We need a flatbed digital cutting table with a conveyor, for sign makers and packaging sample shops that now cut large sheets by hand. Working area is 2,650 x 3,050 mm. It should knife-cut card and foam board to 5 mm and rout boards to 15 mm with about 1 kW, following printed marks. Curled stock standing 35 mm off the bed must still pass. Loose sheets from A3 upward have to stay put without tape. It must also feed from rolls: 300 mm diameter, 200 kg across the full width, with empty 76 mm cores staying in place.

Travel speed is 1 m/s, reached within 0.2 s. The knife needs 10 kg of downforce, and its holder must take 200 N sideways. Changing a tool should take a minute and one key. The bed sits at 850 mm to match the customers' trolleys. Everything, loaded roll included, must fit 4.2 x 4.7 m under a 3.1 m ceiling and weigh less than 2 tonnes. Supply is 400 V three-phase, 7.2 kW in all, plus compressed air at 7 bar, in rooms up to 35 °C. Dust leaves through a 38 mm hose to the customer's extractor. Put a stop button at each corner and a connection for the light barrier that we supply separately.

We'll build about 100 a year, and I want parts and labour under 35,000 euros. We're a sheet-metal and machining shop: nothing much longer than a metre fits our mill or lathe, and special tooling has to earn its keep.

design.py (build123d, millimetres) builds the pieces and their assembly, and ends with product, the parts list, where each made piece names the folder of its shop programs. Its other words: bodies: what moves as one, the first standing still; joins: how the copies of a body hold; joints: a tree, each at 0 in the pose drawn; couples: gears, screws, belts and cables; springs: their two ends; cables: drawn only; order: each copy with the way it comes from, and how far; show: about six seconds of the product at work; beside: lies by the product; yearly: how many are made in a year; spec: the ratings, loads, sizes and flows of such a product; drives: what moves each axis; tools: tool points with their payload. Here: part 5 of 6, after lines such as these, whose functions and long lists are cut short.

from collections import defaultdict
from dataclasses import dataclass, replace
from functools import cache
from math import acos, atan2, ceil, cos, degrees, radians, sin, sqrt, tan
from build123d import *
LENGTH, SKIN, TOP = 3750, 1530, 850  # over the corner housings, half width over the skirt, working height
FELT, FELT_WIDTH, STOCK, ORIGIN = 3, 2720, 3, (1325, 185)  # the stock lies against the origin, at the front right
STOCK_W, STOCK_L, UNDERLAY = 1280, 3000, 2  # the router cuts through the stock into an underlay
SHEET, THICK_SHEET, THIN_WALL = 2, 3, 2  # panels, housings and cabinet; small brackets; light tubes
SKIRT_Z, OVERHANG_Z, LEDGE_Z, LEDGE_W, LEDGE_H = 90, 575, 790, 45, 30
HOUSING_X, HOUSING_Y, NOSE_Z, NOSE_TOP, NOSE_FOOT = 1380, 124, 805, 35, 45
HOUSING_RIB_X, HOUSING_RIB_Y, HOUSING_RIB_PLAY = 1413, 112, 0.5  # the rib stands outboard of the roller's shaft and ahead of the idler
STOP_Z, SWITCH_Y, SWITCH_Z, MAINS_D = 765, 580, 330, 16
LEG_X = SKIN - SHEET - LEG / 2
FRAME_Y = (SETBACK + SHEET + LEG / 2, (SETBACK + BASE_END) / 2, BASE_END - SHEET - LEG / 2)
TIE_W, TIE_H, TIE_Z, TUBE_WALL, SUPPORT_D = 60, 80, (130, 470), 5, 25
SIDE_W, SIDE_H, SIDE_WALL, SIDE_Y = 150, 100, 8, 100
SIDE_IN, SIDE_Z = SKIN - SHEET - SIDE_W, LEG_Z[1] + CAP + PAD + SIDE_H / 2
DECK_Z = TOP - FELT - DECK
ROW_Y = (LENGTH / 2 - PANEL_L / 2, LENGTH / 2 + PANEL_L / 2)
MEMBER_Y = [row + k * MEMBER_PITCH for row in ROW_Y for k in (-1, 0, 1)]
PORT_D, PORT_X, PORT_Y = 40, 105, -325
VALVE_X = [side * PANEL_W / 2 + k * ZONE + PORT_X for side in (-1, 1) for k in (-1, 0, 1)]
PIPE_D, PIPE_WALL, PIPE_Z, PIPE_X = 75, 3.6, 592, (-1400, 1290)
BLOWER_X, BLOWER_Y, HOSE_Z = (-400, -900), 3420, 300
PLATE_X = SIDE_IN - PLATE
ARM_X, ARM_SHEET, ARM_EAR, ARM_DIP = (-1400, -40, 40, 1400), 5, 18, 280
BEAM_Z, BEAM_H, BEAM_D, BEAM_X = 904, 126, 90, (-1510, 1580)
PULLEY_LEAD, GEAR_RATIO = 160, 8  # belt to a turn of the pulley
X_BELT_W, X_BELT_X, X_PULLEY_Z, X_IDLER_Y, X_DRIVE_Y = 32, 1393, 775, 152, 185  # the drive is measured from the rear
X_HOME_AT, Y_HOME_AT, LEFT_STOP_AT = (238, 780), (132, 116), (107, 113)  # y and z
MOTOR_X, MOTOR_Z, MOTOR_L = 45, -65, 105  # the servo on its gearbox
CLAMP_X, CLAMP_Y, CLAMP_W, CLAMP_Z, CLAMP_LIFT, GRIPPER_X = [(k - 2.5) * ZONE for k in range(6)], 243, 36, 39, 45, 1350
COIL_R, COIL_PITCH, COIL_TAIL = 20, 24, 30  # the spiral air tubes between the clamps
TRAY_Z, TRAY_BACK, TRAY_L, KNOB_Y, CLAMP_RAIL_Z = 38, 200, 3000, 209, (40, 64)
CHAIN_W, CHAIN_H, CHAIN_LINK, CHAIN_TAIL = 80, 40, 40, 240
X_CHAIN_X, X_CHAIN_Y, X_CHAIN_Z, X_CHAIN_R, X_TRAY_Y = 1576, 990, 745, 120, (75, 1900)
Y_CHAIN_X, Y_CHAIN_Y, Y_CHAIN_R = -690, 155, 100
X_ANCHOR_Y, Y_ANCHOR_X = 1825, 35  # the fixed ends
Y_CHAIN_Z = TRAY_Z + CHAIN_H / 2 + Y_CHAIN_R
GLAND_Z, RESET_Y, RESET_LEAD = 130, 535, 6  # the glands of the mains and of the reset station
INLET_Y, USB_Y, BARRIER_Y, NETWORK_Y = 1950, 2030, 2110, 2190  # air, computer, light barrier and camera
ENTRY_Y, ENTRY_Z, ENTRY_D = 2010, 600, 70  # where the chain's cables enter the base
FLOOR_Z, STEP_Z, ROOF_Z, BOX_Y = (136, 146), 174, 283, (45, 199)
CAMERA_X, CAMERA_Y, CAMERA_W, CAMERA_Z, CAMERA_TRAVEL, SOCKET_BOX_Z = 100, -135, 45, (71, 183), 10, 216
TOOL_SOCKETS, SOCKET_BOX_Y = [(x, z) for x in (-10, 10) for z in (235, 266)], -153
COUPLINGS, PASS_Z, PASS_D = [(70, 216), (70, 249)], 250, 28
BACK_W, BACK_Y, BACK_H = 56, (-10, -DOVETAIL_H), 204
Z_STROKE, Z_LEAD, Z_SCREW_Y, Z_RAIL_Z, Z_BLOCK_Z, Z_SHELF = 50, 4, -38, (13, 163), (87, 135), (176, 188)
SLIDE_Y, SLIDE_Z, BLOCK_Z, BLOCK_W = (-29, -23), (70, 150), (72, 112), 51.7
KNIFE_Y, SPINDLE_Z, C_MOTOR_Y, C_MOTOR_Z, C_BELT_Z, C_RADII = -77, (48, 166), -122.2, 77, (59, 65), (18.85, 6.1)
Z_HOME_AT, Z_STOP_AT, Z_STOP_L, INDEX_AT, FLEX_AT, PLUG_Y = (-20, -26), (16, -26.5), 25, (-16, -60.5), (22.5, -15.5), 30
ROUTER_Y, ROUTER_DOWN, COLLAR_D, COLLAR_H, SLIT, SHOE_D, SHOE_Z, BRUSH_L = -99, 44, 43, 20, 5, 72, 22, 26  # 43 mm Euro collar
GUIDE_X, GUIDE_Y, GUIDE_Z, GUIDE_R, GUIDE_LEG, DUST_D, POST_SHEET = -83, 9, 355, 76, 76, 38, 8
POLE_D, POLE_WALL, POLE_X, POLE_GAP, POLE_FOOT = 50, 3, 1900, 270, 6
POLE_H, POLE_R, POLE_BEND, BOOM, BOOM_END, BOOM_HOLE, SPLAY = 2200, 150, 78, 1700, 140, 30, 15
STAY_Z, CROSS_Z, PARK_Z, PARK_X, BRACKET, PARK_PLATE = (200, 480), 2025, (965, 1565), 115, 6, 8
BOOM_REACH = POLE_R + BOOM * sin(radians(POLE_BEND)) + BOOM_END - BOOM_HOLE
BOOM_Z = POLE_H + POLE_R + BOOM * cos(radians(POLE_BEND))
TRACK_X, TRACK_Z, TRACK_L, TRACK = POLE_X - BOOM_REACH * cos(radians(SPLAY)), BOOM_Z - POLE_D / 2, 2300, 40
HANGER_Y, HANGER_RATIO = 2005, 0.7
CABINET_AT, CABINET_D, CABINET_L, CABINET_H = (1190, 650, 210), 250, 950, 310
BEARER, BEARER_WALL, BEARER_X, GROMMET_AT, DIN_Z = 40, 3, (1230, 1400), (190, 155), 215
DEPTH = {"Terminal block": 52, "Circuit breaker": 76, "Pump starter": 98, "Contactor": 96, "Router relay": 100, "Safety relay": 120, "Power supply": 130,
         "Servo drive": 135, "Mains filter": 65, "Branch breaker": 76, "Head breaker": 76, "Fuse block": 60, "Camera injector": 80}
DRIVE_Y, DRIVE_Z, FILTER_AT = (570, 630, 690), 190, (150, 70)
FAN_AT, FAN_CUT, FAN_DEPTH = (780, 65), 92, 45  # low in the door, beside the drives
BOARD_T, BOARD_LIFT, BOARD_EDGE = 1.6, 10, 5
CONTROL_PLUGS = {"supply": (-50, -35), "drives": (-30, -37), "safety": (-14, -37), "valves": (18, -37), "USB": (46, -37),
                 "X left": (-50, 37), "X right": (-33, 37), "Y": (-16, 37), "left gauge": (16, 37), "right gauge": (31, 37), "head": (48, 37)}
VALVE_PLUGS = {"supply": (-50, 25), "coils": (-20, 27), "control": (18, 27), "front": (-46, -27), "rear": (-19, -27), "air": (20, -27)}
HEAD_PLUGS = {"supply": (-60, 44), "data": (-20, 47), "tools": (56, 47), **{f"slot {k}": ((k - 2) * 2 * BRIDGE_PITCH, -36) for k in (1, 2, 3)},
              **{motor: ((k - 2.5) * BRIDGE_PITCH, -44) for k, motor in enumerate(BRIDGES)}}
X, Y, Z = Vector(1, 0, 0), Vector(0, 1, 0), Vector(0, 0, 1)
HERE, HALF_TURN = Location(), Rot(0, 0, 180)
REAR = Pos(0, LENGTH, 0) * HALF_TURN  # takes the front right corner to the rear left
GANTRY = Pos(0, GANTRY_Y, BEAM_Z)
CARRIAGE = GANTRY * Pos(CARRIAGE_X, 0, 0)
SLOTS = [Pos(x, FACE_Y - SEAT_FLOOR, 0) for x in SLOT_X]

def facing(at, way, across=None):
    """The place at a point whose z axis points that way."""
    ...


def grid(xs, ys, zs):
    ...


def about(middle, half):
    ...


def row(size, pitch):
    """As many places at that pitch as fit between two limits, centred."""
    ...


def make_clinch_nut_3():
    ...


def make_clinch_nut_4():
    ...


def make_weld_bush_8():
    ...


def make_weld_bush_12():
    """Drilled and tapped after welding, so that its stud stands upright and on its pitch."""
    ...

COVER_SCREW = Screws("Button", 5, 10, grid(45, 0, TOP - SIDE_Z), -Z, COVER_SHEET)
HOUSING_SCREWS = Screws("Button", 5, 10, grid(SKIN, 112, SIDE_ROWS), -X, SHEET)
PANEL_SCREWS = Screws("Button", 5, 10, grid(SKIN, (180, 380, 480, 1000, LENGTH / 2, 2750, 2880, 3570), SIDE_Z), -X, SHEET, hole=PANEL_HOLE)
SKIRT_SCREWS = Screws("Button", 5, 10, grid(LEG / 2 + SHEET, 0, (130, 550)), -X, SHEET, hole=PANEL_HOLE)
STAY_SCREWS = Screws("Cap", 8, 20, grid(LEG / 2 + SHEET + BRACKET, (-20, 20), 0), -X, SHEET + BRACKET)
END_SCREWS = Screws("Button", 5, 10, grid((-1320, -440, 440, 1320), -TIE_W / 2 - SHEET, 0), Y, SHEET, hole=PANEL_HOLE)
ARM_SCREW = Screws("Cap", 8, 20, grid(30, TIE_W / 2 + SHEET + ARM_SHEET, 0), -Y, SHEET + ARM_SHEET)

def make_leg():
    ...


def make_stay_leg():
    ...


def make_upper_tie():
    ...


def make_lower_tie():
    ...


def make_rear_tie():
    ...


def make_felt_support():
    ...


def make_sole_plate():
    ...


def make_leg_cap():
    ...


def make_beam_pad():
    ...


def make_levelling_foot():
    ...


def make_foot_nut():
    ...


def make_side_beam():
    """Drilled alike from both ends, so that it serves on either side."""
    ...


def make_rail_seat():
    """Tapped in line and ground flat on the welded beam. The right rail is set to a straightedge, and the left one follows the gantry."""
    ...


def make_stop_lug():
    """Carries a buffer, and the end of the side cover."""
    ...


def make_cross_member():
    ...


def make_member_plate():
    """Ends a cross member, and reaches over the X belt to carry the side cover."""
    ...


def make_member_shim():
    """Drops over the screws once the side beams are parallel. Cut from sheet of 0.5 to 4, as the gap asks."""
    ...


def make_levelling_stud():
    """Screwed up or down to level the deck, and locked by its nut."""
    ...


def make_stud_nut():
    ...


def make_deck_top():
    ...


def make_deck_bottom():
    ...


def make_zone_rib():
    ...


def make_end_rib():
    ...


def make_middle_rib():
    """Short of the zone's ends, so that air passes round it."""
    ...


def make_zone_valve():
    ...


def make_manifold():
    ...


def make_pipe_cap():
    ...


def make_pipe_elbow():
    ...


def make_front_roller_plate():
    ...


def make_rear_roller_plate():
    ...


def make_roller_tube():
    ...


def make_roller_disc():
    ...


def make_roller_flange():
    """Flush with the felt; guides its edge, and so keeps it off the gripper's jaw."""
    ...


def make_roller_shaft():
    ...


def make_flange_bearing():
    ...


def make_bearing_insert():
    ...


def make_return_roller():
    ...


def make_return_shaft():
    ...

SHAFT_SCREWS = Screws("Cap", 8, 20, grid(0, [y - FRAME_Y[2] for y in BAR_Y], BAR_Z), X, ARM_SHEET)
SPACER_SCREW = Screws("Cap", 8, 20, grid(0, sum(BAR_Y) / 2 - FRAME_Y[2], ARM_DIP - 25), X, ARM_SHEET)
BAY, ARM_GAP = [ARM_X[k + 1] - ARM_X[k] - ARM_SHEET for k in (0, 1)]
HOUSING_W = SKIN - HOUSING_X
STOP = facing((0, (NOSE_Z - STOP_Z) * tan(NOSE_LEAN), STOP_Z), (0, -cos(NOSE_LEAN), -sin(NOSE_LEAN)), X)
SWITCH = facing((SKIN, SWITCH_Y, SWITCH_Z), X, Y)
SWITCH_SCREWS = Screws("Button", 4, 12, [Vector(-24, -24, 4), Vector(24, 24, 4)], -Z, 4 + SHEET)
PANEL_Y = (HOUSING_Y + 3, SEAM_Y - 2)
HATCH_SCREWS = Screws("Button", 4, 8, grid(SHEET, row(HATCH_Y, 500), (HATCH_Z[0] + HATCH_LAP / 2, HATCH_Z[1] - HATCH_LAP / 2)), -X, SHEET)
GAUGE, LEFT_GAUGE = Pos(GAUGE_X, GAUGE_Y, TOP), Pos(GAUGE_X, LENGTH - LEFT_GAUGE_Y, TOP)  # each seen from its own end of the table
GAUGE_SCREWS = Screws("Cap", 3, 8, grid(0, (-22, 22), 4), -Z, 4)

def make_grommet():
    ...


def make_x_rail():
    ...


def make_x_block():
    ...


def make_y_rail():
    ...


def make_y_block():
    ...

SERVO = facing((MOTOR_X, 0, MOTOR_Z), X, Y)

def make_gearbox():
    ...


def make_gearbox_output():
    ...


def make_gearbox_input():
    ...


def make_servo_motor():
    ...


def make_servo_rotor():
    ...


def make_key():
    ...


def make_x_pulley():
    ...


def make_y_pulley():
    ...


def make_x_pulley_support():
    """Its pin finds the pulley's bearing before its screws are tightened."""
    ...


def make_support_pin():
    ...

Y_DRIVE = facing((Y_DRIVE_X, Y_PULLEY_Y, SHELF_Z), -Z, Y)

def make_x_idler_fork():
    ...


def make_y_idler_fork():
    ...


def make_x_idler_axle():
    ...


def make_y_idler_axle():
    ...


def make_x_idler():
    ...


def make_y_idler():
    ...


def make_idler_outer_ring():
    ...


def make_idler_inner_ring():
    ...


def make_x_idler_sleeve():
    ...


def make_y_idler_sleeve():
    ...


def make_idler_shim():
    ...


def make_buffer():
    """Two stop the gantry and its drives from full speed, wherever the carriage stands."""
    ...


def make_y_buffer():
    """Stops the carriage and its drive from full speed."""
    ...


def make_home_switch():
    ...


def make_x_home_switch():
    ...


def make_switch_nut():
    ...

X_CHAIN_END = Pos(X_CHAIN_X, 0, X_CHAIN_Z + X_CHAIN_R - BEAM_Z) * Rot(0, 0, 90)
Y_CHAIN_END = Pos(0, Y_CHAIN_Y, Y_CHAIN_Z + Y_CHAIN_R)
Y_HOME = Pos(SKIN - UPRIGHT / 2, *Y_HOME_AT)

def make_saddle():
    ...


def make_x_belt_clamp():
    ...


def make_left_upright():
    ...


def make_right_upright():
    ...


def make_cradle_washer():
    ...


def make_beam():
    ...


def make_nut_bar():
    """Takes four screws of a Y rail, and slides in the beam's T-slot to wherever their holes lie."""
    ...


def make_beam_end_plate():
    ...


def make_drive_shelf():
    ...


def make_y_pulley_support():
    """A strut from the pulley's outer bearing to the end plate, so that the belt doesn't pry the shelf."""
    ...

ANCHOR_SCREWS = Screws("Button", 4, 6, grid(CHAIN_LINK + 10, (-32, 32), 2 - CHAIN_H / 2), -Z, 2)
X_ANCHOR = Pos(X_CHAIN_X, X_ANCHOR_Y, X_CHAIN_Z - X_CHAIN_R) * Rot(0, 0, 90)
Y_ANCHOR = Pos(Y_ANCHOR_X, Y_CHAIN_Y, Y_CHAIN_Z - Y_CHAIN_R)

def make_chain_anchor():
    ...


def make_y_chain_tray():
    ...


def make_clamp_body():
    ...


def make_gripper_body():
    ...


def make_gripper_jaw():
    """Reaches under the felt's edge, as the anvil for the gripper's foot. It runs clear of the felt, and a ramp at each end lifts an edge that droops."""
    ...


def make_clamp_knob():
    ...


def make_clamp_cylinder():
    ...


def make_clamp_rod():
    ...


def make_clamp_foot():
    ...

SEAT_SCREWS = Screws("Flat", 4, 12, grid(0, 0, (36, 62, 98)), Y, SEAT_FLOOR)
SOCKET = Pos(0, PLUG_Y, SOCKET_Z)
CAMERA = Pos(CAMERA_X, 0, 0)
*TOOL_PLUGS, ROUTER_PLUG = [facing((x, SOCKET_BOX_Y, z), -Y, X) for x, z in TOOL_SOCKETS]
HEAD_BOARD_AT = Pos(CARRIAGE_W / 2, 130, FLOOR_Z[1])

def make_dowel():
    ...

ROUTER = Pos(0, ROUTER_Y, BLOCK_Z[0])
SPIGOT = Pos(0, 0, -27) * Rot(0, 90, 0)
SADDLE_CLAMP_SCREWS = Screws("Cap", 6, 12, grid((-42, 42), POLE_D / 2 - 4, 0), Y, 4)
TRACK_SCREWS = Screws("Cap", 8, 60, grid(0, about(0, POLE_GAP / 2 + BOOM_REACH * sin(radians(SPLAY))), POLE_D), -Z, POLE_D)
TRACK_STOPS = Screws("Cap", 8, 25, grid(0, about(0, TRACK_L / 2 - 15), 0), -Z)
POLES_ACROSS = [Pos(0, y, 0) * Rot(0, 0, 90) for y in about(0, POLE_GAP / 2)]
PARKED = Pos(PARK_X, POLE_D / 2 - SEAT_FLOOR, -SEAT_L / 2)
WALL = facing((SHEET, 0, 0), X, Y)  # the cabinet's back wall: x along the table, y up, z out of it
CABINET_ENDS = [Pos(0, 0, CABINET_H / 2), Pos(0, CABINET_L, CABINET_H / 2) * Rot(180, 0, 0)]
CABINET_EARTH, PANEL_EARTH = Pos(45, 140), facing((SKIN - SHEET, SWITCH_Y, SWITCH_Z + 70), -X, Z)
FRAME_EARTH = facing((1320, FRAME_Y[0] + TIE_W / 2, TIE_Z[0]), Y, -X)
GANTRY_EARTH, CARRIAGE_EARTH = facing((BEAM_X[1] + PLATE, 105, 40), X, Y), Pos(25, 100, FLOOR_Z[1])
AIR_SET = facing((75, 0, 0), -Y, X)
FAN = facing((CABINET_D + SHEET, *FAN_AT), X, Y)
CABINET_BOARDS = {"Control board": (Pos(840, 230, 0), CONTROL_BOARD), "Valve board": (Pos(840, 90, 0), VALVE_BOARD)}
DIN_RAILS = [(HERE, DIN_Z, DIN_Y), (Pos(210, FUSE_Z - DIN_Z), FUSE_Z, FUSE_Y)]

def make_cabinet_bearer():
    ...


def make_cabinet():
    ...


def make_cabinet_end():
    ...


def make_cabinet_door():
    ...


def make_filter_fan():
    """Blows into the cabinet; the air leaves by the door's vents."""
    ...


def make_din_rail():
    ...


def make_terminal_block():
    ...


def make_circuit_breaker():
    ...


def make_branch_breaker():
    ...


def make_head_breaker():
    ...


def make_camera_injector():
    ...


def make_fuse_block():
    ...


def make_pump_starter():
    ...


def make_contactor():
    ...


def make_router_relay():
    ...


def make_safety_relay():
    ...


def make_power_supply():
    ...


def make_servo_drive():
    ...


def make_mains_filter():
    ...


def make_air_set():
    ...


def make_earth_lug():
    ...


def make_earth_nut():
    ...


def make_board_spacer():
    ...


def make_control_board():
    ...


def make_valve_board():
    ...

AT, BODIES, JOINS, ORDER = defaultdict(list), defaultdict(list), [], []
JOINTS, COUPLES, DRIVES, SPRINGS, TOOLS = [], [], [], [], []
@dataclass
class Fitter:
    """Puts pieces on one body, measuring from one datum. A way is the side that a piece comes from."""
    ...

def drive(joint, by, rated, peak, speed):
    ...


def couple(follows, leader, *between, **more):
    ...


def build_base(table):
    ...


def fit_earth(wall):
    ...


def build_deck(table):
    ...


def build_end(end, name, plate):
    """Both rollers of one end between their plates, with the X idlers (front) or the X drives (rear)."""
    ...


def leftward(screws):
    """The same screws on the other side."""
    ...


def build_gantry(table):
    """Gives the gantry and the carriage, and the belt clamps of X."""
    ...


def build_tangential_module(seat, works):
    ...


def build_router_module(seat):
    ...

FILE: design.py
def build_skirt(table):
    for end, piece, y in ((HERE, "Front panel", FRAME_Y[0]), (HALF_TURN, "Rear panel", FRAME_Y[2])):
        frame = table.at(Pos(0, y, 0) * end)
        frame.put(piece, HERE, -Y)
        frame.screw(END_SCREWS.moved(*[Pos(0, 0, z) for z in TIE_Z]))
    panel = table.bench("right panel", X, 100)
    ledge = Pos(SKIN - SHEET, 0, LEDGE_Z) * Rot(0, 180, 0)
    sheet = panel.put("Right panel", Pos(SKIN, 0, 0))
    panel.clinch(sheet, SHEET, HATCH_SCREWS.moved(Pos(SKIN, 0, 0)))
    panel.put("Ledge", Pos(0, sum(PANEL_Y) / 2) * ledge, -X, glue=[sheet])
    panel.put("Grommet", facing((SKIN, ENTRY_Y, ENTRY_Z), X), X)
    for piece, nut, y, z in (("Cable gland", "Gland nut", SWITCH_Y, GLAND_Z), ("Reset gland", "Reset gland nut", RESET_Y, GLAND_Z),
                             ("Air coupling", "Coupling nut", INLET_Y, SWITCH_Z), ("Computer socket", "Panel nut", USB_Y, SWITCH_Z),
                             ("Tool socket", "Socket ring", BARRIER_Y, SWITCH_Z), ("Network socket", "Panel nut", NETWORK_Y, SWITCH_Z)):
        panel.put(piece, facing((SKIN, y, z), X), X)
        panel.put(nut, facing((SKIN - SHEET, y, z), -X), -X)
    fit_earth(panel.at(PANEL_EARTH))
    switch = panel.at(SWITCH)
    switch.put("Main switch", HERE, -Z)
    switch.step([switch.copy("Switch plate"), switch.joint("main switch", range=[0, 90]).copy("Switch handle")], Z)
    switch.screw(SWITCH_SCREWS)
    panel = table.bench("left panel", -X, 100)
    panel.put("Ledge", Pos(0, sum(PANEL_Y) / 2) * HALF_TURN * ledge, X, glue=[panel.put("Left panel", Pos(-SKIN, 0, 0))])
    for side, hand in ((-1, "Left"), (1, "Right")):
        table.put(hand + " tail panel", Pos(side * SKIN, 0, 0), X * side)
    table.put("Service hatch", Pos(SKIN, 0, 0), X)
    table.screw(HATCH_SCREWS.moved(Pos(SKIN, 0, 0)))
    trough = table.bench("chain tray", X)
    tray = trough.put("X chain tray", Pos(SKIN, 0, 0))
    trough.clinch(tray, SHEET, ANCHOR_SCREWS.moved(X_ANCHOR))
    trough.put("Glide strip", Pos(SKIN + SHEET, 0, X_ANCHOR.position.Z), Z, 100, glue=[tray])
    table.put("Chain anchor", X_ANCHOR, Z, 120)
    table.screw(ANCHOR_SCREWS.moved(X_ANCHOR), lift=110)
    legs = SKIRT_SCREWS.moved(*[Pos(LEG_X, y, 0) for y in FRAME_Y])
    table.screw(replace(PANEL_SCREWS, spots=[p + X * (SHEET * (p.Y < X_TRAY_Y[1])) for p in PANEL_SCREWS.spots]), leftward(PANEL_SCREWS), legs, leftward(legs))
    for end, name, cover, gauge in ((HERE, "front", "Gauge cover", GAUGE), (REAR, "rear", "Left gauge cover", LEFT_GAUGE)):
        half = table.at(end)
        for piece, y in zip((cover, "Side cover"), ROW_Y):
            half.put(piece, Pos(SIDE_IN, y, TOP), Z, 30)
        half.screw(COVER_SCREW.moved(*[Pos(SIDE_IN, y, SIDE_Z) for y in MEMBER_Y]))
        half.put("Tool gauge", gauge)
        half.screw(GAUGE_SCREWS.moved(gauge))
        for k, side in enumerate((-1, 1), 1):
            corner, middle = half.bench("corner", -Y, 150), Pos(side * (HOUSING_X + HOUSING_W / 2), 0, 0)
            shell = [corner.put("Corner housing", middle)]
            corner.put("Corner rib", Pos(side * HOUSING_RIB_X, 0, 0), Y, weld=shell)
            corner.put("Corner cheek", Pos(side * (SKIN - SHEET / 2), 0, 0), X * side, weld=shell)
            stop = corner.at(middle * STOP)
            stop.step([stop.copy("Stop switch"), stop.joint(f"{name} stop {k}", "slide", range=[-5, 0]).copy("Stop button")], Z)
            stop.put("Panel nut", Pos(0, 0, -SHEET - 6), -Z, 45)
        half.screw(HOUSING_SCREWS, leftward(HOUSING_SCREWS))


def follow(place, name, piece, leader, ratio, axis, way, travel, **more):
    """What its cables or its hose draw along behind an axis."""
    ends = next(joint["range"] for joint in JOINTS if joint["name"] == leader)
    place.joint(name, "slide", axis, range=[ratio * end for end in ends], **more).put(piece, HERE, way, travel)
    couple(name, leader, ratio=ratio, cable=True)


def build_hose_support(table):
    mast, poles = table.at(Pos(POLE_X, FRAME_Y[1], 0)), []
    mast.put_all("Pole stay", [Pos(0, 0, z) for z in STAY_Z], X)
    mast.screw(STAY_SCREWS.moved(*[Pos(LEG_X - POLE_X, 0, z) for z in STAY_Z]))
    for end in (-1, 1):
        weldment = mast.at(Pos(0, end * POLE_GAP / 2, 0)).bench("pole", X)
        poles.append(weldment.put("Pole", Rot(0, 0, -end * SPLAY), weld=[weldment.put("Pole foot")]))
        boom = weldment.at(Rot(0, 0, -end * SPLAY))
        boom.put("Pole sleeve", Pos(-BOOM_REACH, 0, BOOM_Z), -X)
        boom.put("Tube plug", facing((-BOOM_HOLE - BOOM_REACH, 0, BOOM_Z), -X), -X, press=poles[-1:])
    mast.put("Cross plate", Pos(0, 0, CROSS_Z), -X)
    for pole, across in zip(poles, POLES_ACROSS):
        clamps = [mast.at(Pos(0, 0, z) * across) for z in (*STAY_Z, CROSS_Z)]
        for z in PARK_Z:
            clamps.append(mast.at(Pos(0, across.position.Y, z)))
            seat = clamps[-1].bench("parking seat", Y)
            seat.put("Parking plate")
            seat.put("Dovetail seat", PARKED, -Y)
            seat.screw(SEAT_SCREWS.moved(PARKED))
        for clamp in clamps:
            clamp.put("Saddle clamp", HERE, -Y, clamp=[pole])
            clamp.screw(SADDLE_CLAMP_SCREWS)
    overhead = table.at(Pos(TRACK_X, FRAME_Y[1], TRACK_Z))
    track = overhead.bench("hose track", -Z)
    track.put("Hose track")
    follow(track.at(Pos(0, HANGER_Y - FRAME_Y[1], 0)), "hanger", "Hose hanger", "X", HANGER_RATIO, Y, Y, TRACK_L / 2)
    track.screw(TRACK_STOPS)
    overhead.screw(TRACK_SCREWS)
    build_tangential_module(table.at(SPARE), works=False)


def build_roll_support(table):
    """Two bays, each tied by the shafts of its bars, and a spacer between them."""
    frame = table.at(Pos(0, FRAME_Y[2], 0))
    from_right = lambda screws, x: replace(screws, way=-X).moved(Pos(x + ARM_SHEET, 0, 0))
    for left, right in (ARM_X[:2], ARM_X[2:]):
        bay = frame.bench("roll bay", Y)
        bay.put("Roll arm", Pos(left, 0, 0))
        for spot in SHAFT_SCREWS.spots:
            middle = bay.at(Pos(spot + X * (right - BAY / 2)))
            bar = middle.joint(f"roll bar {len(AT['Roll bar']) + 1}", axis=X)
            middle.step([bar.copy("Roll bar"), middle.copy("Roll shaft")], Z)
        bay.screw(SHAFT_SCREWS.moved(Pos(left, 0, 0)))
        bay.put("Roll arm", Pos(right, 0, 0), X)
        bay.screw(from_right(SHAFT_SCREWS, right))
        frame.screw(ARM_SCREW.moved(*[Pos(x, 0, z) for x in (left, right) for z in TIE_Z]))
    frame.put("Arm spacer", Pos(SPACER_SCREW.spots[0] + X * (ARM_X[2] - ARM_GAP / 2)), Y, 100)
    frame.screw(SPACER_SCREW.moved(Pos(ARM_X[1], 0, 0)), from_right(SPACER_SCREW, ARM_X[2]))


def build_table():
    table = Fitter(ORDER, HERE)
    build_base(table)
    front, front_return, idlers = build_end(table, "front", "Front roller plate")
    rear, rear_return, pulleys = build_end(table.at(REAR), "rear", "Rear roller plate")
    build_deck(table)
    gantry, carriage, clamps = build_gantry(table)
    for label, side in (("X left", -1), ("X right", 1)):
        belt, (driven, motor) = table.thread_in("X belt", Pos(side * (X_BELT_X + X_BELT_W / 2), 0, X_PULLEY_Z)), pulleys[label]
        couple(label + " pulley", "X", driven, clamps[label], belt=belt, ratio=-side * 360 / PULLEY_LEAD)
        couple(label + " idler", label + " pulley", idlers[label], driven, belt=belt)
    drive("X", motor, 750, 1100, 1000)  # two motors in step, each as Y; the entry names the right one and rates both
    felt = table.thread_in("Felt belt")
    for name, roller in (("rear roller", rear), ("front return roller", front_return), ("rear return roller", rear_return)):
        couple(name, "front roller", roller, front, belt=felt)
    build_skirt(table)
    follow(table.at(X_BEND), "X chain", "X chain", "X", 0.5, X, Z, 60, lifts_off=True)
    follow(table.at(Y_BEND, "X"), "Y chain", "Y chain", "Y", 0.5, X, Z, 60, lifts_off=True)
    build_roll_support(table)
    table.put_all("Blower", [Pos(x, BLOWER_Y, 0) for x in BLOWER_X])
    table.put("Mains plug", PLUG)
    station = table.at(RESET)
    station.step([station.copy("Reset box"), station.joint("reset", "slide", range=[-4, 0]).copy("Reset button")], Z)
    table.put("Hose cuff", CUFF)
    build_hose_support(table)
    stock = table.at(Pos(*ORIGIN, TOP)).joint("sheet", "slide", Y, range=[-3200, 0], loose=True)
    stock.put("Work sheet", Pos(0, 0, UNDERLAY), -Y, 3200, rests=[stock.put("Underlay", HERE, -Y, 3200)])
    build_tangential_module(carriage.at(SLOTS[0]), works=True)
    build_router_module(carriage.at(SLOTS[2]))
    carriage.put("Router plug", CAMERA * ROUTER_PLUG, -Y)


X_BEND = Pos(X_CHAIN_X, X_CHAIN_Y, X_CHAIN_Z) * Rot(0, 0, 90)
Y_BEND = GANTRY * Pos(Y_CHAIN_X, Y_CHAIN_Y, Y_CHAIN_Z)
PLUG, CUFF = facing((1790, 850, 34), Y), facing((POLE_X + 50, 2500, 27), Y)
RESET = Pos(1900, 1100, 0)
SPARE = Pos(POLE_X, FRAME_Y[1] - POLE_GAP / 2, PARK_Z[0]) * PARKED
build_table()


# ======== Cables
# Ties hold the cables to the frame and the dust hose to its pole, and a worm-drive clip each end of a hose; they are left out

CABLES, AIR, EARTH = [], "#2a6fd0 plastic", "#7fae2a plastic"
FRAME, ON_GANTRY, ON_CARRIAGE = Fitter([], HERE), Fitter([], GANTRY, "X"), Fitter([], CARRIAGE, "Y")
BACK_WALL = FRAME.at(Pos(CABINET_AT) * WALL)
GROMMET = Vector(CABINET_AT) + Vector(GROMMET_AT[0], 0, GROMMET_AT[1])
TRUNK_X, TRUNK_Z, CROSSING_Z, DROP_Y = 1405, 590, 639, 80  # along the right side; across, tied under a cross member; down, beside the cabinet
LANES = {"Y servo": -27, "router": -18.5, "head power": -10, "Y home": -3, "camera": 2.5, "head data": 8.5, "clamp air": 14.5, "dry air": 21, "oiled air": 27.5}  # across the chains
SEATS = {end: sorted(grid(row(62, 10.5), 0, row(62, 10.5)), key=lambda seat: -seat.length) for end in ("front", "rear")}  # in the cabinet's grommets


def on(fitter, *spots, radius=None):
    """Corners of a cable's way on one body."""
    return [(fitter.body, Vector(fitter.point(*spot)), radius) for spot in spots]


def lay(d, *runs, finish="black rubber"):
    """A cable along corners, each rounded to four diameters unless it names its radius."""
    bodies, spots, radii = zip(*(corner for run in runs for corner in run))
    legs = [b - a for a, b in zip(spots, spots[1:])]
    ways = [leg.normalized() for leg in legs]
    turns = [0, *(radians(a.get_angle(b)) for a, b in zip(ways, ways[1:])), 0]
    wants = [(radius or 4 * d) * tan(turn / 2) for radius, turn in zip(radii, turns)]
    shares = [min(1, leg.length / max(a + b, 0.001)) for leg, a, b in zip(legs, wants, wants[1:])]
    points = [(bodies[0], spots[0], ways[0])]
    for k in range(1, len(legs)):
        before, after, reach = ways[k - 1], ways[k], wants[k] * min(shares[k - 1:k + 1])
        if reach > 0.5:
            crown = spots[k] + (after - before).normalized() * reach * tan(turns[k] / 4)
            arc = [(spots[k] - before * reach, before), *[(crown, (before + after).normalized())] * (turns[k] > 0.8), (spots[k] + after * reach, after)]
        else:
            arc = [(spots[k], after)]
        points += [(bodies[k], spot, way) for spot, way in arc if min((spot - points[-1][1]).length, (spot - spots[-1]).length) > 0.3]
    points.append((bodies[-1], spots[-1], ways[-1]))
    CABLES.append({"d": d, "finish": finish, "through": [[body, [round(v, 2) for v in spot], [round(v, 4) for v in way]] for body, spot, way in points]})


def terminal(piece, up, along=0, copy=0):
    """A point on the front of a device in the cabinet, measured from the middle of that front."""
    on_wall = {"Servo drive": [(y, DRIVE_Z) for y in DRIVE_Y], "Mains filter": [FILTER_AT]}
    places = on_wall.get(piece) or [(y, z) for _, z, devices in DIN_RAILS for y in devices.get(piece, [])]
    return Vector(*places[copy], DEPTH[piece]) + Vector(along, up)


def plug(board, name):
    spot = (CONTROL_PLUGS if board == "Control board" else VALVE_PLUGS)[name]
    return CABINET_BOARDS[board][0].position + Vector(*spot, BOARD_LIFT + BOARD_T)


def head_plug(name, height=0):
    return HEAD_BOARD_AT.position + Vector(*HEAD_PLUGS[name], BOARD_LIFT + BOARD_T + height)


def link(d, a, b, over=0, **more):
    """From one terminal to another, in front of what stands between them."""
    height = max(a.Z, b.Z, over) + 4 * d
    lay(d, on(BACK_WALL, a, (a.X, a.Y, height), (b.X, b.Y, height), b), **more)


def leave(end, start, trunk_y=None):
    """From a terminal out through a grommet, and up into the trunk as far as trunk_y."""
    seat, out = SEATS[end].pop(), -1 if end == "front" else 1
    (x, y, z), (dx, _, dz) = GROMMET + seat + Y * CABINET_L * (out > 0), seat
    way = on(BACK_WALL, start) + on(FRAME, (x, BACK_WALL.point(*start)[1], z), (x, y + out * (DROP_Y - dz), z))
    return way + on(FRAME, *grid(TRUNK_X + dx, (y + out * (DROP_Y - dz), trunk_y), TRUNK_Z + dz)) if trunk_y else way + on(FRAME, (x, FRAME_Y[1] + 110, z))


def through_chain(name, anchor, bend, radius, end, lane):
    """From the fixed end, round the bend, to the moving end."""
    return on(anchor, (CHAIN_LINK, lane, 0)) + on(Fitter([], bend, name), *grid(-radius, lane, about(0, radius)), radius=radius) + on(end, (-25, lane, 0))


def x_chain(lane):
    return through_chain("X chain", FRAME.at(X_ANCHOR), X_BEND, X_CHAIN_R, ON_GANTRY.at(X_CHAIN_END), -lane)


def y_chain(lane):
    return through_chain("Y chain", ON_GANTRY.at(Y_ANCHOR), Y_BEND, Y_CHAIN_R, ON_CARRIAGE.at(Y_CHAIN_END), -lane)


def to_hood(name, top):
    """Out of the base, through the X chain and up into the right hood."""
    lane, z = LANES[name], X_CHAIN_END.position.Z
    x, y, riser = X_CHAIN_X + lane, ENTRY_Y + 0.8 * lane, (1650 + lane, Y_CHAIN_Y - 0.85 * lane)
    entry = on(FRAME, (SKIN - 50, y, ENTRY_Z), (x, y, ENTRY_Z), (x, X_ANCHOR_Y + 55, X_ANCHOR.position.Z))
    return entry + x_chain(lane) + on(ON_GANTRY, (x, 20, z), (*riser, z), (*riser, top))


def to_carriage(name):
    lane, z = LANES[name], Y_ANCHOR.position.Z
    return to_hood(name, z) + on(ON_GANTRY, (BEAM_X[1] - 20, Y_CHAIN_Y - 0.85 * lane, z), (TRAY_L / 2, Y_CHAIN_Y - lane, z)) + y_chain(lane)


def from_cabinet(name, start):
    return leave("rear", start, ENTRY_Y + 0.8 * LANES[name])


def wire_cabinet():
    floor, switch = MAINS_D / 2, SKIN - SHEET - 31
    loop = [(1790, 620, floor), (1900, 420, floor), (1990, 120, floor), (1760, -40, floor), (1500, 50, floor), (1530, 350, floor)]
    lay(MAINS_D, on(FRAME.at(PLUG), (0, 0, 0), (0, 0, -80)), on(FRAME, *loop, radius=400),
        on(FRAME, (1730, 500, floor), (1680, SWITCH_Y, GLAND_Z), (switch - 60, SWITCH_Y, GLAND_Z), (switch, SWITCH_Y, SWITCH_Z - 30), radius=3.5 * MAINS_D))
    *inside_cabinet, (_, (x, _, z), _), _ = leave("front", terminal("Terminal block", -8))
    lay(12, inside_cabinet, on(FRAME, (x, SWITCH_Y, z), (switch - 31, SWITCH_Y, SWITCH_Z + 15)))
    link(6, terminal("Terminal block", 9, 5), terminal("Circuit breaker", 15))
    link(6, terminal("Circuit breaker", -15), terminal("Mains filter", 0, -45))
    link(6, terminal("Mains filter", 10, 39), terminal("Contactor", -10, -14))
    link(6, terminal("Contactor", 15), terminal("Contactor", 15, copy=1))
    for k in range(2):
        link(5, terminal("Contactor", 6 - 8 * k, -16, 1), terminal("Pump starter", 24 - 18 * k, copy=k))
    for k, source in enumerate((terminal("Mains filter", 10, 51), *[terminal("Contactor", -17, along, 1) for along in (-12, 0, 12)])):
        link(5, source, terminal("Branch breaker", 15, copy=k))
    link(4, terminal("Branch breaker", -15), terminal("Power supply", -10, -14))
    link(4, terminal("Branch breaker", -15, copy=3), terminal("Power supply", -25, -14, 1))
    link(6, terminal("Power supply", 25, 15, 1), terminal("Head breaker", 15))
    link(4, terminal("Branch breaker", -15, copy=1), terminal("Router relay", 15))
    for k in range(3):
        link(5, terminal("Branch breaker", -8 - 6 * k, copy=2), terminal("Servo drive", 62, copy=k))
        link(3, terminal("Safety relay", 24 - 5 * k, 16), terminal("Servo drive", 40 - 6 * k, copy=k))
        link(3, terminal("Servo drive", -62, 10, k), terminal("Servo drive", -62, -10, k + 1) if k < 2 else plug("Control board", "drives"))
    for k in range(2):
        link(3, terminal("Safety relay", 22, 8 * k - 4), terminal("Contactor", -4, 16, k))
    for piece, copy in (("Pump starter", 0), ("Pump starter", 1), ("Router relay", 0)):
        link(3, plug("Valve board", "coils"), terminal(piece, -5, 6, copy), 135)
    link(5, terminal("Power supply", -25, 15), terminal("Fuse block", 12))
    link(4, terminal("Fuse block", -12, -8), terminal("Safety relay", 12), 135)
    link(3, terminal("Safety relay", 3), plug("Control board", "safety"), 135)
    link(3, terminal("Safety relay", -23), plug("Valve board", "supply"), 135)
    link(3, terminal("Fuse block", -12, 8), plug("Control board", "supply"), 135)
    link(3, terminal("Fuse block", -16), terminal("Camera injector", -20))
    fused, fan = terminal("Fuse block", -17, -5), (WALL.inverse() * FAN * Pos(-33, -33, -FAN_DEPTH)).position
    lay(3, on(BACK_WALL, fused, (fused.X, fused.Y, 110), (fan.X, fan.Y, 110), fan))
    link(3, plug("Control board", "valves"), plug("Valve board", "control"), 25)
    link(4, terminal("Terminal block", 0, -20), CABINET_EARTH.position + Vector(0, 14, 5), finish=EARTH)
    lay(4, leave("front", terminal("Terminal block", -12, -18))[:3], on(FRAME.at(PANEL_EARTH), (0, 14, 80), (0, 14, 5)), finish=EARTH)
    lay(4, leave("front", terminal("Terminal block", 12, -18))[:3], on(FRAME.at(FRAME_EARTH), (0, 14, 60), (0, 14, 5)), finish=EARTH)
    valves = FRAME.at(Pos(CABINET_AT) * CABINET_ENDS[1] * AIR_SET)
    for start, height in ((plug("Valve board", "air"), 30), (terminal("Safety relay", -22, 16), 40)):
        way = leave("rear", start)[:2]
        lay(4, way, on(FRAME, (way[1][1].X, valves.point(0, 0, height)[1], way[1][1].Z)), on(valves, (44, 0, height)))
    *inside_cabinet, (_, (x, _, z), _), _ = leave("front", terminal("Safety relay", -22, -16))
    floor = RESET_LEAD / 2
    loop = [(1640, 260, floor), (1740, -120, floor), (2080, -120, floor), (2050, 200, floor), (RESET.position.X, 500, floor)]
    lay(RESET_LEAD, inside_cabinet, on(FRAME, (x, RESET_Y, z), *grid(SKIN - 85, RESET_Y, (z, GLAND_Z)), (SKIN + 60, RESET_Y, GLAND_Z), (SKIN + 90, RESET_Y - 60, floor)),
        on(FRAME, *loop, radius=400), on(FRAME.at(RESET), (0, -200, floor), (0, -110, 20), (0, -54, 20)))
    for start, y, depth in ((plug("Control board", "USB"), USB_Y, 28), (terminal("Safety relay", -2, 8), BARRIER_Y, 10), (terminal("Camera injector", 0), NETWORK_Y, 28)):
        way = leave("rear", start)
        lay(5, way, on(FRAME, (way[-1][1].X, y, SWITCH_Z), (SKIN - depth, y, SWITCH_Z)))


def to_corner(end, side, start, offset):
    """Along the trunk, across the table if need be, and under the side beam to its open end."""
    turn = lambda y: y if end == "front" else LENGTH - y
    y, x = turn(MEMBER_Y[0] + offset), side * (1425 + offset)
    across = on(FRAME, (1300, y, CROSSING_Z), (-1300, y, CROSSING_Z), (x, y, TRUNK_Z)) if side < 0 else []
    return leave(end, start, y) + across + on(FRAME, (x, turn(220), TRUNK_Z))

def wire_base():
    rise_y, (home_y, home_z) = SIDE_Y - 12, X_HOME_AT
    for k, (side, name) in enumerate(((-1, "X left"), (1, "X right"))):
        for end, half, up in (("front", HERE, -6), ("rear", REAR, -14)):
            corner = FRAME.at(half * Pos((side if end == "front" else -side) * (HOUSING_X + HOUSING_W / 2), 0, 0))
            riser = STOP * Pos(0, 0, -72)
            lay(5, to_corner(end, side, terminal("Safety relay", up, 5 * side), 12), on(corner, (0, riser.position.Y, TRUNK_Z), riser.position, (STOP * Pos(0, 0, -45)).position))
        x, y = side * (PLATE_X - 34), MEMBER_Y[0] - 71  # between the roller plate and the first member
        lay(4, to_corner("front", side, plug("Control board", name), 4)[:-1],
            on(FRAME, (side * TRUNK_X, y, TRUNK_Z), (x, y, TRUNK_Z), (x, home_y, home_z), (side * (SIDE_IN - 22), home_y, home_z)))
        x, y = side * (PLATE_X + MOTOR_Z + 36), MEMBER_Y[-1] - 10 + 10 * side
        across = [(1300, y, CROSSING_Z), (x, y, CROSSING_Z)] if side < 0 else [(x, y + 90, CROSSING_Z)]
        lay(9, leave("rear", terminal("Servo drive", -35, copy=k), y), on(FRAME, *across, (x, LENGTH - X_DRIVE_Y - 9, CROSSING_Z)), finish="#d9741c plastic")
    for end, side, name, gauge, rise in (("front", 1, "right gauge", GAUGE, rise_y), ("rear", -1, "left gauge", REAR * LEFT_GAUGE, LENGTH - rise_y)):
        x, y, z = gauge.position
        lay(4, to_corner(end, side, plug("Control board", name), 4 - 8 * (side > 0)), on(FRAME, *grid(x + 8 * side, rise, (TRUNK_Z, z - 18)), (x, y, z - 18), (x, y, z)))
    for k, (end, row_y, blower) in enumerate(zip(("front", "rear"), ROW_Y, BLOWER_X)):
        y, coil, valves = row_y + PORT_Y, DECK_Z - 47, [FRAME.at(Pos(x, row_y + PORT_Y, DECK_Z)) for x in VALVE_X]
        x = VALVE_X[-1] + 72
        lay(5, leave(end, plug("Valve board", end), y - 200), on(FRAME, (x, y - 200, TRUNK_Z), (x, y - 200, coil), (x, y - 11, coil)))
        lay(4, air_line(3 + k, y + 90), on(valves[-1], (125, 90, TRUNK_Z - DECK_Z), (125, 0, -80), (85, 0, -80)), finish=AIR)
        for left, right in zip(valves, valves[1:]):
            lay(4, on(right, (58, -11, -47), (58, -40, -47)), on(left, (72, -40, -47), (72, -11, -47)))
            lay(4, on(right, (-25, 0, -80)), on(left, (85, 0, -80)), finish=AIR)
        lay(10, leave("rear", terminal("Pump starter", -27, copy=k)), on(FRAME, *grid(blower + 20, (2900, 3250), HOSE_Z + 40), *grid(blower + 20, (BLOWER_Y, BLOWER_Y + 110), 290)))
        hose = [(blower - 62, BLOWER_Y, 62), (blower - 62, BLOWER_Y - 110, 62), (blower - 62, BLOWER_Y - 280, HOSE_Z - 40), (blower - 62, y + 550, HOSE_Z - 40)]
        lay(60, on(FRAME, *hose, *grid(PIPE_X[0] - 50, y, (HOSE_Z - 40, PIPE_Z - 90)), radius=220), finish="grey plastic")


def air_port(k):
    return Vector(CABINET_AT) + (CABINET_ENDS[1] * AIR_SET * Pos(13 + 18 * (k // 3), 13 * (k % 3 - 1), 48)).position


def air_line(k, trunk_y):
    """From a port of the air set up into the trunk."""
    port, y = air_port(k), FRAME_Y[1] + 80 + 8 * k
    return on(FRAME, port, (port.X, y, port.Z), (TRUNK_X - 32, y, port.Z), *grid(TRUNK_X - 32, (y, trunk_y), TRUNK_Z - 14 + 7 * k))


def coil(start, end):
    """A spiral tube along x with straight tails. It hangs behind its two ends, and lets them slide."""
    first, last = start + X * COIL_TAIL, end - X * COIL_TAIL
    quarters, middle = 4 * round((last.X - first.X) / COIL_PITCH), Vector(0, COIL_R, -COIL_R)
    turns = [first + (last - first) * (k / quarters) + middle - middle.rotate(Axis.X, 90 * k) for k in range(quarters + 1)]
    return on(ON_GANTRY, start, *turns, end, radius=COIL_R)


def wire_gantry():
    lay(10, on(FRAME, air_port(5), (air_port(5).X, INLET_Y, SWITCH_Z), (SKIN - 12, INLET_Y, SWITCH_Z)), finish=AIR)
    lay(9, from_cabinet("Y servo", terminal("Servo drive", -35, copy=2)), to_hood("Y servo", 20), on(ON_GANTRY.at(Y_DRIVE * SERVO), (0, 75, 83), (0, 42, 83)), finish="#d9741c plastic")
    lay(4, from_cabinet("Y home", plug("Control board", "Y")), to_hood("Y home", TRAY_Z + 32),
        on(ON_GANTRY, (BEAM_X[1] - 20, Y_CHAIN_Y, TRAY_Z + 32)), on(ON_GANTRY.at(Y_HOME), (0, 0, -46), (0, 0, -24)))
    tee, cylinders, y = CLAMP_Z + 86, sorted([*CLAMP_X, -GRIPPER_X, GRIPPER_X]), Y_CHAIN_Y - 0.85 * LANES["clamp air"]
    lay(6, air_line(0, ENTRY_Y), to_hood("clamp air", Y_ANCHOR.position.Z),
        on(ON_GANTRY, (BEAM_X[1] - 30, y, Y_ANCHOR.position.Z), *grid((GRIPPER_X + 100, GRIPPER_X + 14), CLAMP_Y, tee)))
    for left, right in zip(cylinders, cylinders[1:]):
        lay(6, coil(*grid((left + 14, right - 14), CLAMP_Y, tee)))
    top = Y_CHAIN_END.position.Z
    for k, (name, (y, z)) in enumerate(zip(("oiled air", "dry air"), COUPLINGS), 1):
        lay(6, air_line(k, ENTRY_Y), to_carriage(name), on(ON_CARRIAGE, (36 + 8 * k, Y_CHAIN_Y - LANES[name], top), (36 + 8 * k, y, z), (12, y, z)), finish=AIR)
    for d, name, start, end in ((9, "head power", terminal("Head breaker", -15), "supply"), (6, "head data", plug("Control board", "head"), "data")):
        lay(d, from_cabinet(name, start), to_carriage(name), on(ON_CARRIAGE, (head_plug(end).X, Y_CHAIN_Y - LANES[name], top), head_plug(end)))
    *tools, mains = [on(ON_CARRIAGE.at(CAMERA), *grid(0.45 * x, (BOX_Y[0] + 10, BOX_Y[0] - 15), PASS_Z + 0.25 * (z - PASS_Z)), *grid(x, (-100, SOCKET_BOX_Y + 10), z))
                     for x, z in TOOL_SOCKETS]
    lay(7, from_cabinet("router", terminal("Router relay", -18)), to_carriage("router"), on(ON_CARRIAGE, (CAMERA_X + 4.5, Y_CHAIN_Y - LANES["router"], top)), mains)
    for way in tools:
        lay(3, on(ON_CARRIAGE, head_plug("tools"), head_plug("tools", 70)), way)
    lay(5, from_cabinet("camera", terminal("Camera injector", 18)), to_carriage("camera"),
        on(ON_CARRIAGE.at(CAMERA), *grid(0, (Y_CHAIN_Y - LANES["camera"], -65), PASS_Z - 6), (0, -65, CAMERA_Z[1] - 20), (0, -52, 110)),
        on(ON_CARRIAGE.at(CAMERA, "camera"), (0, -80, 38), (0, CAMERA_Y + 20, 38)))
    (x, z), router = TOOL_SOCKETS[-1], ON_CARRIAGE.at(SLOTS[2] * Pos(0, 0, -ROUTER_DOWN) * ROUTER, "Z router")
    lay(7, on(ON_CARRIAGE.at(CAMERA * ROUTER_PLUG), (0, 34, 32), (0, 80, 32)), on(router, (0, 0, 320), (0, 0, 222)))
    lay(2.5, on(ON_CARRIAGE.at(CAMERA), *grid(x - 4, (SOCKET_BOX_Y + 10, -100), z + 3), *grid(-1, (BOX_Y[0] - 15, 114), PASS_Z + 7.5)),
        on(ON_CARRIAGE.at(CARRIAGE_EARTH), (0, 14, 45), (0, 14, 5)), finish=EARTH)
    lay(2.5, on(ON_GANTRY.at(Y_DRIVE * SERVO), (-9, 37, 83), (-24, 37, 83)), on(ON_GANTRY.at(GANTRY_EARTH), (0, 14, 22), (0, 14, 5)), finish=EARTH)
    for k, slot in enumerate(SLOTS, 1):
        x, y, z = (slot * SOCKET).position
        for d, name, along in ((3, f"Z{k}", -12), (2, f"slot {k}", 0), (3, f"C{k}", 12)):  # each motor's pair of leads, and the ribbon for the signals
            end = head_plug(name)
            lay(d, on(ON_CARRIAGE, *grid(x + along, y, (z - 5.5, z - 18)), (end.X, BOX_Y[0] + 10, z - 13), head_plug(name, 20), end), finish="grey plastic")


def wire_module(module, slide=None):
    top, (x, y) = BACK_H - 2, FLEX_AT
    lay(3, on(module, (0, 5, top), (0, 5, top + 20), (0, -15, top + 45), (0, -15, 277), (0, Z_SCREW_Y + 13, 277)))
    lay(2, on(module, (-14, 5, top), (-14, 5, top + 15), (*Z_HOME_AT, top + 15), (*Z_HOME_AT, Z_SHELF[1] + 5)))
    for across, turn_y, end in ((x + 1, -100, (0, C_MOTOR_Y, C_MOTOR_Z + 70)), (x - 1, -48, (*INDEX_AT, BLOCK_Z[1] + 2))) if slide else ():
        loop = on(module, (14, 5, top), (14, 5, top + 8), *grid(across, y + 2, (top + 8, 92)), (across, y - 6, 92))  # flat flex, in a loop behind the slide
        lay(1, loop, on(slide, *grid(across, (y - 6, turn_y), 155), (*end[:2], 155), end), finish="#b5651d plastic")


def lay_hoses():
    for lane in (-18, 18):
        lay(32, x_chain(lane), finish="black plastic")
        lay(32, y_chain(lane), finish="black plastic")
    drop = grid(POLE_X + 18, FRAME_Y[1] - POLE_GAP / 2 - 40, (SWITCH_Z, BOOM_Z))  # the shop's air comes down the front pole
    lay(12, on(FRAME, *grid((SKIN + 42, drop[0].X + 60), INLET_Y, SWITCH_Z), drop[0] + X * 60, drop[0] + Z * 250, drop[1]), finish="#b5532a plastic")
    guide, end = ON_CARRIAGE.at(SLOTS[2] * Pos(GUIDE_X, GUIDE_Y, GUIDE_Z)), GUIDE_R + GUIDE_LEG
    spigot = ON_CARRIAGE.at(SLOTS[2] * Pos(0, 0, -ROUTER_DOWN) * ROUTER * SPIGOT, "Z router")
    lay(DUST_D + 2, on(spigot, (0, 0, 70), (0, 0, 100), (0, -50, 280), radius=140),  # swung forward, so that it passes the poles at the end of Y
        on(guide, (end + 210, -120, 0), (end + 45, 0, 0), (end, 0, 0), radius=140))
    ring, pole_y = Fitter([], Pos(TRACK_X, HANGER_Y, TRACK_Z - 95), "hanger"), FRAME_Y[1] + POLE_GAP / 2 + 65
    lay(DUST_D + 2, on(guide, (0, 0, end), (0, 0, 270), (-220, 0, 270), radius=120), on(guide, (-520, -20, -25), (-900, -60, -25), radius=260),
        on(ON_GANTRY, (-560, -110, 800), radius=900), on(ring, (-240, 0, 0), (130, 0, 0), radius=140),
        on(FRAME, (200, HANGER_Y, 2200), radius=250), on(FRAME, (800, 1990, 2120), (1700, 2040, 2400), (POLE_X + 30, pole_y + 20, 2250), radius=600),
        on(FRAME, (POLE_X + 50, pole_y, 1700), (POLE_X + 50, pole_y, CUFF.position.Z), CUFF.position))


wire_cabinet()
wire_base()
wire_gantry()
wire_module(ON_CARRIAGE.at(SLOTS[0]), ON_CARRIAGE.at(SLOTS[0], "Z knife"))
wire_module(ON_CARRIAGE.at(SLOTS[2]))
wire_module(FRAME.at(SPARE), FRAME.at(SPARE))
lay_hoses()


if __name__ == "__main__":
    assembly = Compound(children=[
        *[place * make_leg() for place in AT["Leg"]],  # Leg
        *[place * make_lower_tie() for place in AT["Lower tie"]],  # Lower tie
        *[place * make_upper_tie() for place in AT["Upper tie"]],  # Upper tie
        *[place * make_felt_support() for place in AT["Felt support"]],  # Felt support
        *[place * make_leg_cap() for place in AT["Leg cap"]],  # Leg cap
        *[place * make_sole_plate() for place in AT["Sole plate"]],  # Sole plate
        *[place * make_levelling_foot() for place in AT["Levelling foot"]],  # Levelling foot
        *[place * make_foot_nut() for place in AT["Foot nut"]],  # Foot nut
        AT["Stay leg"][0] * make_stay_leg(),  # Stay leg-1
        *[place * make_weld_bush_8() for place in AT["Weld bush 8"]],  # Weld bush 8
        *[place * make_rear_tie() for place in AT["Rear tie"]],  # Rear tie
        *[place * make_earth_lug() for place in AT["Earth lug"]],  # Earth lug
        *[place * make_cabinet_bearer() for place in AT["Cabinet bearer"]],  # Cabinet bearer
        AT["Cabinet"][0] * make_cabinet(),  # Cabinet-1
        *[place * make_cabinet_end() for place in AT["Cabinet end"]],  # Cabinet end
        *[place * make_clinch_nut_4() for place in AT["Clinch nut 4"]],  # Clinch nut 4
        *[place * make_clinch_nut_3() for place in AT["Clinch nut 3"]],  # Clinch nut 3
        *[place * make_grommet() for place in AT["Grommet"]],  # Grommet
        AT["Air set"][0] * make_air_set(),  # Air set-1
        *[place * make_earth_nut() for place in AT["Earth nut"]],  # Earth nut
        *[place * make_din_rail() for place in AT["Din rail"]],  # Din rail
        AT["Terminal block"][0] * make_terminal_block(),  # Terminal block-1
        AT["Circuit breaker"][0] * make_circuit_breaker(),  # Circuit breaker-1
        *[place * make_pump_starter() for place in AT["Pump starter"]],  # Pump starter
        *[place * make_contactor() for place in AT["Contactor"]],  # Contactor
        AT["Router relay"][0] * make_router_relay(),  # Router relay-1
        AT["Safety relay"][0] * make_safety_relay(),  # Safety relay-1
        *[place * make_power_supply() for place in AT["Power supply"]],  # Power supply
        *[place * make_branch_breaker() for place in AT["Branch breaker"]],  # Branch breaker
        AT["Head breaker"][0] * make_head_breaker(),  # Head breaker-1
        AT["Fuse block"][0] * make_fuse_block(),  # Fuse block-1
        AT["Camera injector"][0] * make_camera_injector(),  # Camera injector-1
        *[place * make_servo_drive() for place in AT["Servo drive"]],  # Servo drive
        AT["Mains filter"][0] * make_mains_filter(),  # Mains filter-1
        *[place * make_board_spacer() for place in AT["Board spacer"]],  # Board spacer
        AT["Control board"][0] * make_control_board(),  # Control board-1
        AT["Valve board"][0] * make_valve_board(),  # Valve board-1
        AT["Cabinet door"][0] * make_cabinet_door(),  # Cabinet door-1
        AT["Filter fan"][0] * make_filter_fan(),  # Filter fan-1
        *[place * make_side_beam() for place in AT["Side beam"]],  # Side beam
        *[place * make_rail_seat() for place in AT["Rail seat"]],  # Rail seat
        *[place * make_beam_pad() for place in AT["Beam pad"]],  # Beam pad
        *[place * make_stop_lug() for place in AT["Stop lug"]],  # Stop lug
        *[place * make_cross_member() for place in AT["Cross member"]],  # Cross member
        *[place * make_weld_bush_12() for place in AT["Weld bush 12"]],  # Weld bush 12
        *[place * make_member_plate() for place in AT["Member plate"]],  # Member plate
        *[place * make_member_shim() for place in AT["Member shim"]],  # Member shim
        *[place * make_stud_nut() for place in AT["Stud nut"]],  # Stud nut
        *[place * make_levelling_stud() for place in AT["Levelling stud"]],  # Levelling stud
        *[place * make_return_roller() for place in AT["Return roller"]],  # Return roller
        *[place * make_return_shaft() for place in AT["Return shaft"]],  # Return shaft
        *[place * make_roller_shaft() for place in AT["Roller shaft"]],  # Roller shaft
        *[place * make_roller_disc() for place in AT["Roller disc"]],  # Roller disc
        *[place * make_roller_tube() for place in AT["Roller tube"]],  # Roller tube
        *[place * make_roller_flange() for place in AT["Roller flange"]],  # Roller flange
        *[place * make_front_roller_plate() for place in AT["Front roller plate"]],  # Front roller plate
        *[place * make_x_idler_fork() for place in AT["X idler fork"]],  # X idler fork
        *[place * make_x_idler() for place in AT["X idler"]],  # X idler
        *[place * make_idler_outer_ring() for place in AT["Idler outer ring"]],  # Idler outer ring
        *[place * make_idler_inner_ring() for place in AT["Idler inner ring"]],  # Idler inner ring
        *[place * make_x_idler_sleeve() for place in AT["X idler sleeve"]],  # X idler sleeve
        *[place * make_idler_shim() for place in AT["Idler shim"]],  # Idler shim
        *[place * make_x_idler_axle() for place in AT["X idler axle"]],  # X idler axle
        *[place * make_x_home_switch() for place in AT["X home switch"]],  # X home switch
        *[place * make_switch_nut() for place in AT["Switch nut"]],  # Switch nut
        *[place * make_flange_bearing() for place in AT["Flange bearing"]],  # Flange bearing
        *[place * make_bearing_insert() for place in AT["Bearing insert"]],  # Bearing insert
        *[place * make_rear_roller_plate() for place in AT["Rear roller plate"]],  # Rear roller plate
        *[place * make_gearbox() for place in AT["Gearbox"]],  # Gearbox
        *[place * make_gearbox_output() for place in AT["Gearbox output"]],  # Gearbox output
        *[place * make_gearbox_input() for place in AT["Gearbox input"]],  # Gearbox input
        *[place * make_servo_motor() for place in AT["Servo motor"]],  # Servo motor
        *[place * make_servo_rotor() for place in AT["Servo rotor"]],  # Servo rotor
        *[place * make_key() for place in AT["Key"]],  # Key
        *[place * make_x_pulley() for place in AT["X pulley"]],  # X pulley
        *[place * make_x_pulley_support() for place in AT["X pulley support"]],  # X pulley support
        *[place * make_support_pin() for place in AT["Support pin"]],  # Support pin
        *[place * make_deck_bottom() for place in AT["Deck bottom"]],  # Deck bottom
        *[place * make_zone_rib() for place in AT["Zone rib"]],  # Zone rib
        *[place * make_end_rib() for place in AT["End rib"]],  # End rib
        *[place * make_middle_rib() for place in AT["Middle rib"]],  # Middle rib
        *[place * make_deck_top() for place in AT["Deck top"]],  # Deck top
        *[place * make_zone_valve() for place in AT["Zone valve"]],  # Zone valve
        *[place * make_manifold() for place in AT["Manifold"]],  # Manifold
        *[place * make_pipe_cap() for place in AT["Pipe cap"]],  # Pipe cap
        *[place * make_pipe_elbow() for place in AT["Pipe elbow"]],  # Pipe elbow
        *[place * make_x_rail() for place in AT["X rail"]],  # X rail
        *[place * make_x_block() for place in AT["X block"]],  # X block
        *[place * make_buffer() for place in AT["Buffer"]],  # Buffer
        *[place * make_saddle() for place in AT["Saddle"]],  # Saddle
        *[place * make_x_belt_clamp() for place in AT["X belt clamp"]],  # X belt clamp
        *[place * make_dowel() for place in AT["Dowel"]],  # Dowel
        AT["Left upright"][0] * make_left_upright(),  # Left upright-1
        AT["Right upright"][0] * make_right_upright(),  # Right upright-1
        AT["Beam"][0] * make_beam(),  # Beam-1
        *[place * make_nut_bar() for place in AT["Nut bar"]],  # Nut bar
        *[place * make_y_rail() for place in AT["Y rail"]],  # Y rail
        *[place * make_y_block() for place in AT["Y block"]],  # Y block
        *[place * make_cradle_washer() for place in AT["Cradle washer"]],  # Cradle washer
        AT["Home switch"][0] * make_home_switch(),  # Home switch-1
        AT["Y chain tray"][0] * make_y_chain_tray(),  # Y chain tray-1
        *[place * make_chain_anchor() for place in AT["Chain anchor"]],  # Chain anchor
        *[place * make_gripper_body() for place in AT["Gripper body"]],  # Gripper body
        *[place * make_clamp_cylinder() for place in AT["Clamp cylinder"]],  # Clamp cylinder
        *[place * make_clamp_rod() for place in AT["Clamp rod"]],  # Clamp rod
        *[place * make_clamp_foot() for place in AT["Clamp foot"]],  # Clamp foot
        *[place * make_gripper_jaw() for place in AT["Gripper jaw"]],  # Gripper jaw
        *[place * make_clamp_knob() for place in AT["Clamp knob"]],  # Clamp knob
        *[place * make_clamp_body() for place in AT["Clamp body"]],  # Clamp body
        AT["Beam end plate"][0] * make_beam_end_plate(),  # Beam end plate-1
        AT["Drive shelf"][0] * make_drive_shelf(),  # Drive shelf-1
        *[place * make_y_buffer() for place in AT["Y buffer"]],  # Y buffer
        AT["Y pulley"][0] * make_y_pulley(),  # Y pulley-1
        AT["Y pulley support"][0] * make_y_pulley_support(),  # Y pulley support-1
        AT["Y idler fork"][0] * make_y_idler_fork(),  # Y idler fork-1
        AT["Y idler"][0] * make_y_idler(),  # Y idler-1
        AT["Y idler sleeve"][0] * make_y_idler_sleeve(),  # Y idler sleeve-1
        AT["Y idler axle"][0] * make_y_idler_axle(),  # Y idler axle-1
